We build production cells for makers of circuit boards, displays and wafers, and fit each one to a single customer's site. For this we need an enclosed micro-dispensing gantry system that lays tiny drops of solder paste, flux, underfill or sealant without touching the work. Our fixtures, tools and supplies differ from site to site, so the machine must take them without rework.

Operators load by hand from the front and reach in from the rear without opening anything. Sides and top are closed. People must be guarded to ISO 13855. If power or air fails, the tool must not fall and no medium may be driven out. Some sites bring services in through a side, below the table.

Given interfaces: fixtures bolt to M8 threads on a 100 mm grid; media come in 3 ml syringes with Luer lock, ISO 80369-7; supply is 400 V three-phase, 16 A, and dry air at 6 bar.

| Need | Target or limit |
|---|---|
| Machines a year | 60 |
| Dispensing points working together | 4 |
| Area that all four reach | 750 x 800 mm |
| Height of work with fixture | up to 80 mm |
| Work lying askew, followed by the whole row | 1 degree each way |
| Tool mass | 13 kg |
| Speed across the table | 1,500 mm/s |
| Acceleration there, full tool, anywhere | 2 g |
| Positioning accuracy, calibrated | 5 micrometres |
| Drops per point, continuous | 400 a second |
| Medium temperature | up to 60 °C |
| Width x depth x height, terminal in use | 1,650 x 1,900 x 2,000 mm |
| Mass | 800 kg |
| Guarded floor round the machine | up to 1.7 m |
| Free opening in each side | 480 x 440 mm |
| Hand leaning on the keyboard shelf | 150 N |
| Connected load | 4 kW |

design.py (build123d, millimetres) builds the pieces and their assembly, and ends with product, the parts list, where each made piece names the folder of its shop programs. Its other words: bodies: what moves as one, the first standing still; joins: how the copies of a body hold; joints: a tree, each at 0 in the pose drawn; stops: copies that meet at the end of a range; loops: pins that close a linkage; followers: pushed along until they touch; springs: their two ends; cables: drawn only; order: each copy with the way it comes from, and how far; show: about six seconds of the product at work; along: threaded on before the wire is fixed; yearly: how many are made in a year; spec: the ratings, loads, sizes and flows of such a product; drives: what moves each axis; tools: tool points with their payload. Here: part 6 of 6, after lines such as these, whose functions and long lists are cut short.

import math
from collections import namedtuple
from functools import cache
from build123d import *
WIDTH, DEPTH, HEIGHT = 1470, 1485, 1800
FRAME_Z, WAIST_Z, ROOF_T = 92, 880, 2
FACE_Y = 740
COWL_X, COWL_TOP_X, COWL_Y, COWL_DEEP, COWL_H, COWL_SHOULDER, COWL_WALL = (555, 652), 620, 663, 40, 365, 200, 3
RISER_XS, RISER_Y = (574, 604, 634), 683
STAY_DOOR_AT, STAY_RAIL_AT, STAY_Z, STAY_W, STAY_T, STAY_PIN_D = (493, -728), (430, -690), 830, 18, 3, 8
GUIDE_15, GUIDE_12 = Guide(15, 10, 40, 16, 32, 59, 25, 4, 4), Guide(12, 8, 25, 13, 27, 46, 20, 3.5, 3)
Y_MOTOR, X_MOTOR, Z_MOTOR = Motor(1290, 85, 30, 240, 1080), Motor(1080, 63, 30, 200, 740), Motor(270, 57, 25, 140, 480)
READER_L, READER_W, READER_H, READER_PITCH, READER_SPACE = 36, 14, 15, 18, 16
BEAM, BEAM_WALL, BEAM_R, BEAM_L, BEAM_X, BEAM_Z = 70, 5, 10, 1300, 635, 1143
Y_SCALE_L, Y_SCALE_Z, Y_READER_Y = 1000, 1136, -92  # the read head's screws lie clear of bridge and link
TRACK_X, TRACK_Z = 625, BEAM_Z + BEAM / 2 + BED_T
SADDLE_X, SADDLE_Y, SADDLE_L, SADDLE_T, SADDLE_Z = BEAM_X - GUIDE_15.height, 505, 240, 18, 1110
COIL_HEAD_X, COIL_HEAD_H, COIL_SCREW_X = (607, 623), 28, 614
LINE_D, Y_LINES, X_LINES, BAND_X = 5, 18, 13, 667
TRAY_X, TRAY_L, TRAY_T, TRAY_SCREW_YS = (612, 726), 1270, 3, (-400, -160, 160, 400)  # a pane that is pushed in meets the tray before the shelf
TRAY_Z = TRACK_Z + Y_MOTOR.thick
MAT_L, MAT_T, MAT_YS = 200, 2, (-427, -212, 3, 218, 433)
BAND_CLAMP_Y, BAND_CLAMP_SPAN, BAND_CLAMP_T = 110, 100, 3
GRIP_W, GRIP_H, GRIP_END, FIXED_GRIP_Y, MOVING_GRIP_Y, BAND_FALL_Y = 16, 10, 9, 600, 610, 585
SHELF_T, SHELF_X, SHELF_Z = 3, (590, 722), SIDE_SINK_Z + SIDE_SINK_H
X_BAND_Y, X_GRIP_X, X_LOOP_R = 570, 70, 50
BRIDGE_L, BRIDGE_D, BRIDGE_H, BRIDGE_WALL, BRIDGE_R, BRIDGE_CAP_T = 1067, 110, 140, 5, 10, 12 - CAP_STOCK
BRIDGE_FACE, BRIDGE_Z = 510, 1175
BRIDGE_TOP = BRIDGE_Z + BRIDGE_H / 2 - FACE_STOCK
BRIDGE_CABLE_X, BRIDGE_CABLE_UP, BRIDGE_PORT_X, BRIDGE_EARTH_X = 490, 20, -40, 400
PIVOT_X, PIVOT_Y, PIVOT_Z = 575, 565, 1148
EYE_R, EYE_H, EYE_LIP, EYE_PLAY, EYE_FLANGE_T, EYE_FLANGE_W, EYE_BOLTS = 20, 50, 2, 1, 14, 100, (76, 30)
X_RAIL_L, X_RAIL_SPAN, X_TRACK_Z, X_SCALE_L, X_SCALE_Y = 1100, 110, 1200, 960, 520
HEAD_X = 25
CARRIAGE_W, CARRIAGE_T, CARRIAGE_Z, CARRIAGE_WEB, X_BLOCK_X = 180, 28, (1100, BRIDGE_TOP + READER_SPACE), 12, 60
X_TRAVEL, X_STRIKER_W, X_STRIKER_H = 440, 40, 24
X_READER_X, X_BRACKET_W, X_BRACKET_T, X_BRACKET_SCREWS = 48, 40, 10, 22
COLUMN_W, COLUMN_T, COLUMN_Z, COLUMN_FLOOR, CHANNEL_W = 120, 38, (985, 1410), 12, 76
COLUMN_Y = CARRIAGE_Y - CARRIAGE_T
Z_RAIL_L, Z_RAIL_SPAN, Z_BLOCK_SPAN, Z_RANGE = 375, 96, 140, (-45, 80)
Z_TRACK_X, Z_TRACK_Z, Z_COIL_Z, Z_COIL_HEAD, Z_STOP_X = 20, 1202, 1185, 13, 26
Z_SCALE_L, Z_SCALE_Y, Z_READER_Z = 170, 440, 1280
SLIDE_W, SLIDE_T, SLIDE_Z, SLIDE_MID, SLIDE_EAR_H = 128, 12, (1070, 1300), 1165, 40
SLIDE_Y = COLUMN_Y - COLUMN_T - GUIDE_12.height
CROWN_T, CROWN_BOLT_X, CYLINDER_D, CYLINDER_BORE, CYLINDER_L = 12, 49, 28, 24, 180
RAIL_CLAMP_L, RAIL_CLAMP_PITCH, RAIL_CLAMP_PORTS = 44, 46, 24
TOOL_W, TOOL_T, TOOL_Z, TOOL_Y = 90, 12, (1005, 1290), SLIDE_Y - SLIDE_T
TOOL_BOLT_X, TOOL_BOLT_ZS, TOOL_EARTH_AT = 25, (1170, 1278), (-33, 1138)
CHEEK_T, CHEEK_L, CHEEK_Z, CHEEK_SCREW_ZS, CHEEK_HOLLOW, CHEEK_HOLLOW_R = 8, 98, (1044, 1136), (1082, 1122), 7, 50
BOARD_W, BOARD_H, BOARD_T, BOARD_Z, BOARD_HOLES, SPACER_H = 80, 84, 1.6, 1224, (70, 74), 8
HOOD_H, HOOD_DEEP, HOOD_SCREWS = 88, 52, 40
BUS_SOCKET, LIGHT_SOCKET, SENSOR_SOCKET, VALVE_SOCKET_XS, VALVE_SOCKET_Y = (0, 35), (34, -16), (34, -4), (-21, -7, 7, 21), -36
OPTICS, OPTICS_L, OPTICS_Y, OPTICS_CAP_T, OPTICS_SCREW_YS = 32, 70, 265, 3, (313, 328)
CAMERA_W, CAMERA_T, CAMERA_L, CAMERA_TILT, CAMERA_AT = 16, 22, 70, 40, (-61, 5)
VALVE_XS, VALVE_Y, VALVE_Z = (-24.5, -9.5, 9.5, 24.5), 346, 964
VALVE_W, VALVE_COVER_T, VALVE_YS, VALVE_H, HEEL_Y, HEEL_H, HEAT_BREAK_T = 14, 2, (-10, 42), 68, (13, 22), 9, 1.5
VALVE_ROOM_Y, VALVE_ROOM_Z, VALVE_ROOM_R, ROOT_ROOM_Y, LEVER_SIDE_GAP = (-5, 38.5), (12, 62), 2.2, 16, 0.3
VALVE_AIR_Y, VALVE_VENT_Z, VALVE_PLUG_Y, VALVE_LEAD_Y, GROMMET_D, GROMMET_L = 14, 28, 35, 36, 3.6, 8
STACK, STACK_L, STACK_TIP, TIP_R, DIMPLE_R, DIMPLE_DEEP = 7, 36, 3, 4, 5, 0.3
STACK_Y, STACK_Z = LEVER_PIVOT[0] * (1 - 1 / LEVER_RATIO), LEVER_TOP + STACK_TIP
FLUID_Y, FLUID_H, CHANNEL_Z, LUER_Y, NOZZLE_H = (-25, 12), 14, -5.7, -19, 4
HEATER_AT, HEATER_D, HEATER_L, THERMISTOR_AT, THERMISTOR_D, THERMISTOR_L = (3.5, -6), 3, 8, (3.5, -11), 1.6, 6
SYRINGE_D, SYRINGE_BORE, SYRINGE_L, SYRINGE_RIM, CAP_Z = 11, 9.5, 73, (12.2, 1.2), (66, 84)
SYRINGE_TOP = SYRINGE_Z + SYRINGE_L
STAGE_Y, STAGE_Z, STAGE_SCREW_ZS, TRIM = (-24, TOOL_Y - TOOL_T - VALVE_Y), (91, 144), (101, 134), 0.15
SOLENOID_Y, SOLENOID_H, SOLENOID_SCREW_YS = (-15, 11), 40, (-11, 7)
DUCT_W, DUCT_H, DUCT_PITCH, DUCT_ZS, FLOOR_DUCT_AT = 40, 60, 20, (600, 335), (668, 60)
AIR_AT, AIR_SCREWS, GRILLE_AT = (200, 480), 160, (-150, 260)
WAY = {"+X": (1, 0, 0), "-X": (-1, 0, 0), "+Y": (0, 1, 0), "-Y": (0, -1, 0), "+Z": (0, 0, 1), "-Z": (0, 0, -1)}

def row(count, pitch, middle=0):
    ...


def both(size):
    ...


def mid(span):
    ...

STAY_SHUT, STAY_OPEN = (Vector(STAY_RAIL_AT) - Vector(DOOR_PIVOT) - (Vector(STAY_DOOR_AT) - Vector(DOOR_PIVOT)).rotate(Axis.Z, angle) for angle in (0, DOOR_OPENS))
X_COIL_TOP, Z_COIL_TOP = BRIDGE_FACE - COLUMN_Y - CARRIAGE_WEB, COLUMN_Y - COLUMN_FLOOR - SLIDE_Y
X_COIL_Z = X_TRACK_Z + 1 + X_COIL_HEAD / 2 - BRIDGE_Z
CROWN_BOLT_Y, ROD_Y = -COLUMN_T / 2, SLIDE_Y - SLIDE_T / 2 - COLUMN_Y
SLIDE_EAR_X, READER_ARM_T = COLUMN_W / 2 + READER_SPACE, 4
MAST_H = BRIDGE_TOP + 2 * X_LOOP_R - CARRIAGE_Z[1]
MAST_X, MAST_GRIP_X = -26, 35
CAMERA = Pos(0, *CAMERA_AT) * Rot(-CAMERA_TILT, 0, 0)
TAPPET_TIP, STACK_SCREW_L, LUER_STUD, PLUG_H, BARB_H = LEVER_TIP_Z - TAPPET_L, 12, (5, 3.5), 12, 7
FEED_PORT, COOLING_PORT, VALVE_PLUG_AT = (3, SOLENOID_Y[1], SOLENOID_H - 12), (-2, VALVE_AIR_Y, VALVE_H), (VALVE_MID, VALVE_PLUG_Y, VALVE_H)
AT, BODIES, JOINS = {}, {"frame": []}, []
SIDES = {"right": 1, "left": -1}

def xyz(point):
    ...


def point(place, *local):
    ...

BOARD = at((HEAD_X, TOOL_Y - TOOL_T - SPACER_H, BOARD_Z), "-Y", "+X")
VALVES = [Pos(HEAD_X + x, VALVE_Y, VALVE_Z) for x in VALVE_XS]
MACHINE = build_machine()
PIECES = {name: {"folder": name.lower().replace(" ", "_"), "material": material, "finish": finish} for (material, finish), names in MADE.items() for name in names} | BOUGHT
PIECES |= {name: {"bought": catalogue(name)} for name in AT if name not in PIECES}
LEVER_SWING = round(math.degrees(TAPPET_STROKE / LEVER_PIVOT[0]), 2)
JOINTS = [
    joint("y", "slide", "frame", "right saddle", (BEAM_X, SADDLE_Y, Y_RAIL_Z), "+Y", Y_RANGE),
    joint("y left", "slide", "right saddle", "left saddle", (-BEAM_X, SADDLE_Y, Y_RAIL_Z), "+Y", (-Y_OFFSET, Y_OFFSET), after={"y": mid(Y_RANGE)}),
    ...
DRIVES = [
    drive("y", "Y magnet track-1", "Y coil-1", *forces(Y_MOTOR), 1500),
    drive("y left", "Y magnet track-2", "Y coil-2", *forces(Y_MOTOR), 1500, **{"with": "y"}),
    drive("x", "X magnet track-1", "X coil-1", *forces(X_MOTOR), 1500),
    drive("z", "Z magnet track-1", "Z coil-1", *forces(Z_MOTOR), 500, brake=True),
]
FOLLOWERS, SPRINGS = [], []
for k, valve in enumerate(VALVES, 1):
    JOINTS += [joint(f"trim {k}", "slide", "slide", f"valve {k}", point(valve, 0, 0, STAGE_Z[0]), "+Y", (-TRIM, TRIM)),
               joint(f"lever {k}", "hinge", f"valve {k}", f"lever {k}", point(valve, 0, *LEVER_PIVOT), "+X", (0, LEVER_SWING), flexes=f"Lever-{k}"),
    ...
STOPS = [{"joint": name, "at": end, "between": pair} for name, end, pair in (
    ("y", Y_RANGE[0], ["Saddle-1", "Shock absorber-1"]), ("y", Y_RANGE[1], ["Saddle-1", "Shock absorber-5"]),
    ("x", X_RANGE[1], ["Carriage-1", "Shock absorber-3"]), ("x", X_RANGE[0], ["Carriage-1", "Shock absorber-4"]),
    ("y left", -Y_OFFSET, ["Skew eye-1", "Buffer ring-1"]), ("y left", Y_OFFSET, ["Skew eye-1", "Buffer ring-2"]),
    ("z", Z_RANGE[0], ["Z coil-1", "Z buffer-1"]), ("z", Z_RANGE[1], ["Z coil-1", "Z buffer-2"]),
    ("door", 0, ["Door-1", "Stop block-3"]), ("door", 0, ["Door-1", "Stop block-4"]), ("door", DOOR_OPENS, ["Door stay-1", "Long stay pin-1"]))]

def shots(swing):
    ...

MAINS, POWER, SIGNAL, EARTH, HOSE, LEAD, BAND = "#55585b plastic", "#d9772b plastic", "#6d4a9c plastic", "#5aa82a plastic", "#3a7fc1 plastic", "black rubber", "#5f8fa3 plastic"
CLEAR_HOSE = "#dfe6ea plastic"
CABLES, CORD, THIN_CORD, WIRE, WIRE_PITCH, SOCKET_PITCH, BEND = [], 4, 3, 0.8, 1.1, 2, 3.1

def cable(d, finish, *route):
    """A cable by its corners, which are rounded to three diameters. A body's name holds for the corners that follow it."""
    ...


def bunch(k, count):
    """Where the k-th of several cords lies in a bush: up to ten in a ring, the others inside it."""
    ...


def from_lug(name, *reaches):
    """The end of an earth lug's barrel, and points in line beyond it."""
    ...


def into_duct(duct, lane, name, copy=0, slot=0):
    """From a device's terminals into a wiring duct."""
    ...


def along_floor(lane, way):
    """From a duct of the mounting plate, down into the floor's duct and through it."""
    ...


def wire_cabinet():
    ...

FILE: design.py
def wire_y_axis():
    lines = row(Y_LINES, LINE_D, BAND_X)
    sources = [(POWER, "Servo drive", k, -1) for k in range(4)] + [(SIGNAL, "Servo drive", k, 0) for k in range(4)] + [(POWER, "Piezo amplifier", 0, k) for k in range(2)]
    sources += [(SIGNAL, "Controller", 0, k) for k in (3, 4)] + [(EARTH, "Line filter", 0, k) for k in range(2)] + [(HOSE,)] * 4
    level, shelf = TRAY_Z + TRAY_T + MAT_T + LINE_D / 2, SHELF_Z + SHELF_T + GRIP_H / 2
    for k, (finish, *source) in enumerate(sources):
        u, v = bunch(k % 6, 6)
        x, y = RISER_XS[2 - k // 6] + u, RISER_Y + v
        if source:
            way = along_floor(k, into_duct(DUCT_ZS[1], k, *source))
            start = [*way, (x, 600, way[-1][2]), (x, y, way[-1][2])]
        else:
            z = AIR_AT[1] + 10 * (k % 4)
            start = [(AIR_AT[0] + AIR_SCREWS / 2 + 15, FACE_Y - 30, z), (AIR_AT[0] + 150, FACE_Y - 30, z), (AIR_AT[0] + 250, y, z), (x, y, z)]
        neck, deep = mid((COWL_TOP_X, COWL_X[1])) + (CORD + 0.2) * (2.5 - k // 3), 5 * (k % 3)
        cable(CORD, finish, *start, (x, y, WAIST_Z + 25), (neck, COWL_Y + 18 + deep, WAIST_Z + COWL_SHOULDER - 10), (neck, COWL_Y + 18 + deep, level + deep), (neck, COWL_Y - 11, level + deep),
              (lines[-1 - k], FIXED_GRIP_Y + 20, level), (lines[-1 - k], FIXED_GRIP_Y + GRIP_W / 2, level))
    loop = (("frame", FIXED_GRIP_Y - GRIP_W / 2, level, "-Y"), ("frame", FIXED_GRIP_Y - 60, level, "-Y"), ("right saddle", BAND_CLAMP_Y, level, "-Y"), ("right saddle", 60, level, "-Y"),
            ("right saddle", 0, 1300, "+Z"), ("right saddle", 120, 1406, "+Y"), ("right saddle", 315, 1349, "+Y"), ("right saddle", 485, 1375, "+Y"),
            ("right saddle", BAND_FALL_Y, shelf + MOVING_GRIP_Y - GRIP_W / 2 - BAND_FALL_Y, "-Z"), ("right saddle", MOVING_GRIP_Y - GRIP_W / 2, shelf, "+Y"))
    CABLES.extend({"d": LINE_D, "finish": BAND, "through": [[body, [x, y, z], list(WAY[way])] for body, y, z, way in loop]} for x in lines)

    def from_grip(k):
        y = MOVING_GRIP_Y + GRIP_W / 2
        return ["right saddle", (lines[k], y, shelf), (lines[k], y + 14 + 1.2 * k, shelf)]

    def to_saddle(side, k):
        """The last stretch to a Y coil's rear end, or under the saddle to its read head."""
        rear, x = SADDLE_Y + SADDLE_L / 2, side * COIL_SCREW_X
        if k == 0:
            return [(x - side * 40, rear + 15, TRACK_Z + COIL_HEAD_H / 2), (x, rear + 15, TRACK_Z + COIL_HEAD_H / 2), (x, rear, TRACK_Z + COIL_HEAD_H / 2)]
        x, y, under = side * (BEAM_X - READER_SPACE / 2), SADDLE_Y + side * (Y_READER_Y + 10), SADDLE_Z - 8
        return [(side * (PIVOT_X + EYE_R), rear + 15, under), (side * (PIVOT_X + EYE_R), y, under), (x, y, under), (x, y, Y_SCALE_Z - READER_W / 2)]

    behind, port_z = BRIDGE_FACE + BRIDGE_D + 20, BRIDGE_Z + BRIDGE_CABLE_UP
    for k in range(2):
        end = to_saddle(1, k)
        cable(CORD, LEAD, *from_grip(k), (*end[0][:2], shelf), *end)
    for k in range(X_LINES + 2):
        u, v = bunch(k, X_LINES + 2)
        start = [*from_grip(k + 2), (BRIDGE_CABLE_X + 40, behind + v, shelf), "bridge", (BRIDGE_CABLE_X + u, behind + v, shelf), (BRIDGE_CABLE_X + u, behind + v, port_z - v), (BRIDGE_CABLE_X + u, X_BAND_Y - u, port_z - v)]
        if k < X_LINES:
            y, x = row(X_LINES, LINE_D, X_BAND_Y)[k], BRIDGE_PORT_X + v
            cable(CORD, EARTH if k == X_LINES - 1 else LEAD, *start, (x, X_BAND_Y - u, port_z - v), (x, X_BAND_Y - u, BRIDGE_TOP + 12), (x + 30, X_BAND_Y - u, BRIDGE_TOP + 12), (X_GRIP_X - 22, y, BRIDGE_TOP + GRIP_H / 2),
                  (X_GRIP_X - GRIP_W / 2, y, BRIDGE_TOP + GRIP_H / 2))
        else:
            cable(CORD, LEAD, *start, (u - BRIDGE_CABLE_X, X_BAND_Y - u, port_z - v), (u - BRIDGE_CABLE_X, behind, port_z - v), "left saddle", *to_saddle(-1, k - X_LINES))
    start, ((x, y, z), bend) = from_grip(Y_LINES - 1), from_lug("bridge", 12)
    cable(THIN_CORD, EARTH, *start, (BRIDGE_CABLE_X + 40, start[-1][1], shelf), "bridge", (x + 45, start[-1][1], shelf), (x + 25, y + 15, z), bend, (x, y, z))


def wire_head():
    lines, low, reach = row(X_LINES, LINE_D, X_BAND_Y), BRIDGE_TOP + GRIP_H / 2, X_GRIP_X + X_TRAVEL / 2 + 20
    x0, top, high = HEAD_X + MAST_GRIP_X, CARRIAGE_Z[1] + MAST_H + GRIP_H, low + 2 * X_LOOP_R
    loop = (("bridge", X_GRIP_X + GRIP_W / 2, low, "+X"), ("carriage", reach, low, "+X"), ("carriage", reach + X_LOOP_R, low + X_LOOP_R, "+Z"), ("carriage", reach, high, "-X"), ("carriage", x0 + GRIP_W / 2, high, "-X"))
    CABLES.extend({"d": LINE_D, "finish": BAND, "through": [[body, [x, y, z], list(WAY[way])] for body, x, z, way in loop]} for y in lines)

    def past_mast(k, out, aside=0):
        return ["carriage", (x0 - GRIP_W / 2, lines[k] + aside, high), (HEAD_X - out, lines[k] + aside, high)]

    rise = MAST_GRIP_X - GRIP_W / 2 - 14
    coil_y, coil_z, left = BRIDGE_FACE - X_COIL_TOP / 2 - 4, BRIDGE_Z + X_COIL_Z, HEAD_X - X_MOTOR.coil_l / 2
    cable(CORD, LEAD, *past_mast(0, 60), (HEAD_X - 60, X_SCALE_Y + 12, top - 40), (left - 15, coil_y, top - 40), (left - 15, coil_y, coil_z), (left, coil_y, coil_z))
    cable(CORD, LEAD, *past_mast(1, 70), (HEAD_X - 70, X_SCALE_Y, BRIDGE_TOP + 9), (HEAD_X + X_READER_X - READER_L / 2, X_SCALE_Y, BRIDGE_TOP + 9))
    port = (HEAD_X + CYLINDER_D / 2 + 13, COLUMN_Y + ROD_Y, COLUMN_Z[1] + CROWN_T + 10)
    cable(CORD, HOSE, *past_mast(2, -rise), (HEAD_X + rise, lines[2], port[2]), (port[0] + 20, COLUMN_Y, port[2]), (port[0] + 20, *port[1:]), port)

    front, hood = TOOL_Y - HOOD_DEEP + 8, row(2, HOOD_H + 16, BOARD_Z)

    def over_column(k, x, aside=0):
        """The Z loop: an arch from the mast's grip to the slide, beside the balancer."""
        lane, arch = HEAD_X + math.copysign(max(abs(x), CYLINDER_D / 2 + 4), x), COLUMN_Z[1] + Z_RANGE[1] + 2 * k
        return [*past_mast(k, -rise, aside), (HEAD_X + rise, lines[k] + aside, arch - 60), (lane, COLUMN_Y + 20, arch),
                "slide", (lane, front + 30, arch + 10), (lane, front, arch - 30), (HEAD_X + x, front, SLIDE_Z[1] + 60)]

    x, y, z = Z_TRACK_X + 1 + Z_COIL_HEAD / 2, SLIDE_Y + 6, SLIDE_Z[1] + 12
    cable(CORD, LEAD, *over_column(3, x), (HEAD_X + x, front, z), (HEAD_X + x, y, z), (HEAD_X + x, y, Z_COIL_Z + Z_MOTOR.coil_l / 2))
    x = SLIDE_EAR_X - READER_H / 2
    cable(CORD, LEAD, *over_column(4, x), (HEAD_X + x, front, z), (HEAD_X + x, Z_SCALE_Y, z), (HEAD_X + x, Z_SCALE_Y, Z_READER_Z + READER_L / 2))
    _, lower, upper, port = (point(clamp, x, -GUIDE_12.block_w / 2 - 14, 8) for clamp in AT["Rail clamp"] for x in both(RAIL_CLAMP_PORTS))
    x = port[0] + 14
    cable(CORD, HOSE, *over_column(5, x - HEAD_X), (x, front, port[2] + 40), (x, *port[1:]), port)
    cable(3, HOSE, "slide", upper, (x, *upper[1:]), (x, *lower[1:]), lower)

    def on_board(x, y):
        """From a socket of the head board to the room in front of it."""
        return [point(BOARD, x, y, BOARD_T), point(BOARD, x, y, BOARD_T + 22)]

    cable(CORD, LEAD, *over_column(6, BUS_SOCKET[0]), *on_board(*BUS_SOCKET)[::-1])
    for k, (holder, side) in enumerate(zip(AT["Optics holder"], SIDES.values())):
        x, _, z = start = point(holder * CAMERA, CAMERA_W / 2, CAMERA_L - 20, CAMERA_T - 4)
        out, back = x + 10, OPTICS_Y + OPTICS_L + 8
        cable(THIN_CORD, LEAD, *over_column(7, side * (TOOL_W / 2 + 6)), (HEAD_X + side * (TOOL_W / 2 + 6), front, CHEEK_Z[0] - 8), (out, back, z), (out, start[1], z), start)
        x, y, z = point(holder, -side * 8, OPTICS_L - 4, -8)
        cable(THIN_CORD, LEAD, "slide", *on_board(side * LIGHT_SOCKET[0], LIGHT_SOCKET[1]), (HEAD_X + side * LIGHT_SOCKET[0], front, hood[0] - 12), (x, back, hood[0] - 30), (x, back, z), (x, y, z))
    x, y, z = point(AT["Height sensor"][0], 0, 10, -12)
    cable(THIN_CORD, LEAD, "slide", *on_board(*SENSOR_SOCKET), (HEAD_X + SENSOR_SOCKET[0], front, hood[0] - 2), (HEAD_X + TOOL_W / 2 + 3, front - 10, hood[0] - 24), (HEAD_X + TOOL_W / 2 + 3, front - 10, z), (x, y, z))
    end, bend = from_lug("tool", 12)
    cable(THIN_CORD, EARTH, *over_column(12, TOOL_EARTH_AT[0]), (bend[0], front, bend[2]), bend, end)
    for k, (valve, x, socket) in enumerate(zip(VALVES, VALVE_XS, VALVE_SOCKET_XS), 1):
        y, down, body, solenoid_top = front - VALVE_Y, hood[0] - VALVE_Z, f"valve {k}", STAGE_Z[1] + SOLENOID_H
        (feed_x, feed_y, feed_z), (air_x, air_y, _), (plug_x, plug_y, _) = FEED_PORT, COOLING_PORT, VALVE_PLUG_AT

        def local(*corners):
            return [point(valve, *corner) for corner in corners]

        def to_plug(u):
            return [*local((plug_x + u, plug_y, down - 24), (plug_x + u, plug_y, STAGE_Z[0])), body, point(valve, plug_x + u, plug_y, VALVE_H + PLUG_H)]

        cable(3, HOSE, *over_column(11, x + feed_x), *local((feed_x, y, down), (feed_x, feed_y + 11, down - 16), (feed_x, feed_y + 11, STAGE_Z[1] + feed_z), (feed_x, feed_y, STAGE_Z[1] + feed_z)))
        cable(3, CLEAR_HOSE, "slide", *local((0, 0, solenoid_top), (0, 0, solenoid_top + 14), (0, LUER_Y, solenoid_top + 14), (0, LUER_Y, STAGE_Z[0])), body, point(valve, 0, LUER_Y, CAP_Z[1]))
        cable(3, HOSE, *over_column(8, x + air_x), *local((air_x, y, down), (air_x, air_y, down - 12), (air_x, air_y, STAGE_Z[0])), body, point(valve, air_x, air_y, VALVE_H + BARB_H))
        cable(2, LEAD, *over_column(9, x + 1), point(valve, 1, y, down), *to_plug(1.1))  # stack and its thermistor, four cores
        cable(2, LEAD, "slide", *on_board(socket - SOCKET_PITCH, VALVE_SOCKET_Y), point(valve, socket - SOCKET_PITCH - x, y, down), *to_plug(-1.1))  # heater and its thermistor, four cores
        for pole, u in enumerate(both(WIRE_PITCH)):  # both leads of trim stage and solenoid, and from the valve's socket those of stack, heater and thermistors
            feed, under = socket + SOCKET_PITCH * pole, VALVE_ROOM_Z[1] + 1
            cable(WIRE, LEAD, *over_column(10, x - 3 + u, u), *local((u - 3, y, down), (u - 3, STAGE_Y[1] - 4, down - 20), (u - 3, STAGE_Y[1] - 4, STAGE_Z[1])))
            cable(WIRE, LEAD, "slide", *on_board(feed, VALVE_SOCKET_Y), *local((feed - x, y, down), (5, 2 + 2 * u, down - 14), (5, 2 + 2 * u, solenoid_top)))
            for z, spread in ((under - 12, 4), (under - 18, 1)):
                cable(WIRE, LEAD, body, *local((plug_x + u, plug_y - 1.5, under), (plug_x + u, plug_y - 1.5, z + 5), (spread * u, plug_y - 3, z), (spread * u, STACK_Y + STACK / 2, z)))
            for (end_x, end_z), v in zip((HEATER_AT, THERMISTOR_AT), both(WIRE_PITCH)):
                low = -HEEL_H - 5 - v
                cable(WIRE, LEAD, body, *local((plug_x + u, VALVE_LEAD_Y + v, under), (u, VALVE_LEAD_Y + v, VALVE_ROOM_Z[0]), (u, VALVE_LEAD_Y + v, low),
                                               (end_x + 0.8 * u, HEEL_Y[1], low), (end_x + 0.8 * u, FLUID_Y[1] + 3, end_z), (end_x + 0.8 * u, FLUID_Y[1], end_z)))


wire_cabinet()
wire_y_axis()
wire_head()

product = {
    "name": "Enclosed micro-dispensing gantry",
    "yearly": 60,
    "pieces": PIECES,
    "bodies": BODIES,
    "joins": JOINS,
    "joints": JOINTS,
    "loops": [{"between": ["link", "bridge"], "at": [-PIVOT_X, PIVOT_Y, PIVOT_Z], "axis": [0, 0, 1]},
              {"between": ["stay", "frame"], "type": "slot", "at": [*STAY_RAIL_AT, STAY_Z], "axis": [0, 0, 1], "along": xyz(STAY_SHUT.normalized())}],
    "stops": STOPS,
    "followers": FOLLOWERS,
    "springs": SPRINGS,
    "drives": DRIVES,
    "tools": [{"on": "Tool plate-1", "at": [HEAD_X, VALVE_Y, VALVE_Z - FLUID_H - NOZZLE_H], "payload_kg": 13}],
    # 400 V three-phase, 16 A: mains inlet, main switch, terminals, breaker, line filter. From there two contactors in series feed
    #   the four servo drives (3 A rated, 12 A peak each). One phase feeds the 24 V supply and one the piezo amplifier, both ahead of the contactors.
    # 24 V, 20 A, shared out by the fuse block: controller 2.5 A and through it the monitor 1 A; head board 1.5 A and cameras 0.2 A; lamps 1.3 A;
    #   fan 0.2 A; safety relay and through it scanners, contactors, dump valve and the drives' logic, 3 A; input module and regulators 0.5 A.
    # 150 V, 8 A in pulses, 0.45 A mean a valve at 500 shots a second: the amplifier's eight channels, for four valve stacks and four trim stages.
    #   It reads each stack's thermistor, and slows that valve above 50 C.
    # 5 V, 0.2 A: each drive feeds its read head, whose limit sensors find the magnets at the ends of its range.
    # Y right: drive 1, riser, Y band, to its coil and read head. Y left: drive 2, the same way and on through the bridge.
    # X: drive 3, Y band, bridge, X band, to its coil and read head. Z: drive 4, the same way and on over the Z loop. Motor cores are 0.5 mm2.
    # Stacks and trim stages: amplifier, both bands, Z loop. Cameras: controller, both bands, Z loop.
    # Heaters and their thermistors, feed solenoids, strobes, height sensor: head board, which has 24 V and RS-485 from the controller by both bands and the Z loop.
    # Air, 6 bar, by four lines of the bands: from the filter through one regulator to the balancer, 1 to 3.4 bar; through a throttle to the valves, to cool
    #   them; through the dump valve to the Z clamps' release; and from there through the other regulator to the feed solenoids and syringes.
    # Stop button, key switch, start button and both scanners go to the safety relay. It has the drives brake, then takes their force off, drops
    #   both contactors and vents the dump valve, which sets the Z clamps. The amplifier stays on and keeps the valves shut. If the mains fail,
    #   each feed solenoid drops and vents its syringe at the head. The key switch allows set-up inside the scanners' fields, at a safely limited 30 mm/s.
    # Earth: from the inlet to the rear panel's stud and the terminals; from these to the studs of mounting plate, door, frame and table; from the line
    #   filter's stud by one line of the Y band to the bridge, and by another, the X band and the Z loop to the tool plate. Each motor's cable earths its coil.
    # Each line of a band is a whole cable or hose, with its own plug at each end; these plugs and the cable ties are left out
    "cables": CABLES,
    "order": MACHINE.steps,
    "show": [
        {"light": True, "move": {"y": -600, "x": -200, "z": 40}, "seconds": 1.4},
        {"move": {"y left": 20, "z": -40, "trim 1": TRIM, "trim 4": -TRIM}, "seconds": 0.7},
        {"move": {"x": 200, **shots(LEVER_SWING)}, "seconds": 1.1},
        {"move": {"y": -450, **shots(0)}, "seconds": 0.5},
        {"move": {"x": -200, **shots(LEVER_SWING)}, "seconds": 1.1},
        {"move": {"y left": 0, "z": 60, **shots(0)}, "seconds": 0.5},
        {"move": {"y": 0, "x": 0, "z": 0}, "seconds": 1.2},
    ],
    "spec": {
        "size": [WIDTH, None, HEIGHT],
        "grams": 710000,
        "volts": 400,
        "watts": 4000,
        "hot": {f"Heater-{k}": 80 for k in range(1, len(VALVES) + 1)},
        "loads": [{"on": "Desk-1", "newtons": 150, "way": [0, 0, -1]}, {"in": "Fluid block-1", "bar": 6}],
        "flows": [{"of": "adhesive", "bar": 6, "in": point(VALVES[0], 0, LUER_Y, SYRINGE_TOP / 2), "out": point(VALVES[0], 0, 0, 0.4 - FLUID_H - NOZZLE_H),
                   "open": {"lever 1": 0}, "shut": {"lever 1": LEVER_SWING}, "bore": 0.3}],
        "mates": [["Monitor-1", "VESA 100"]],
    },
}
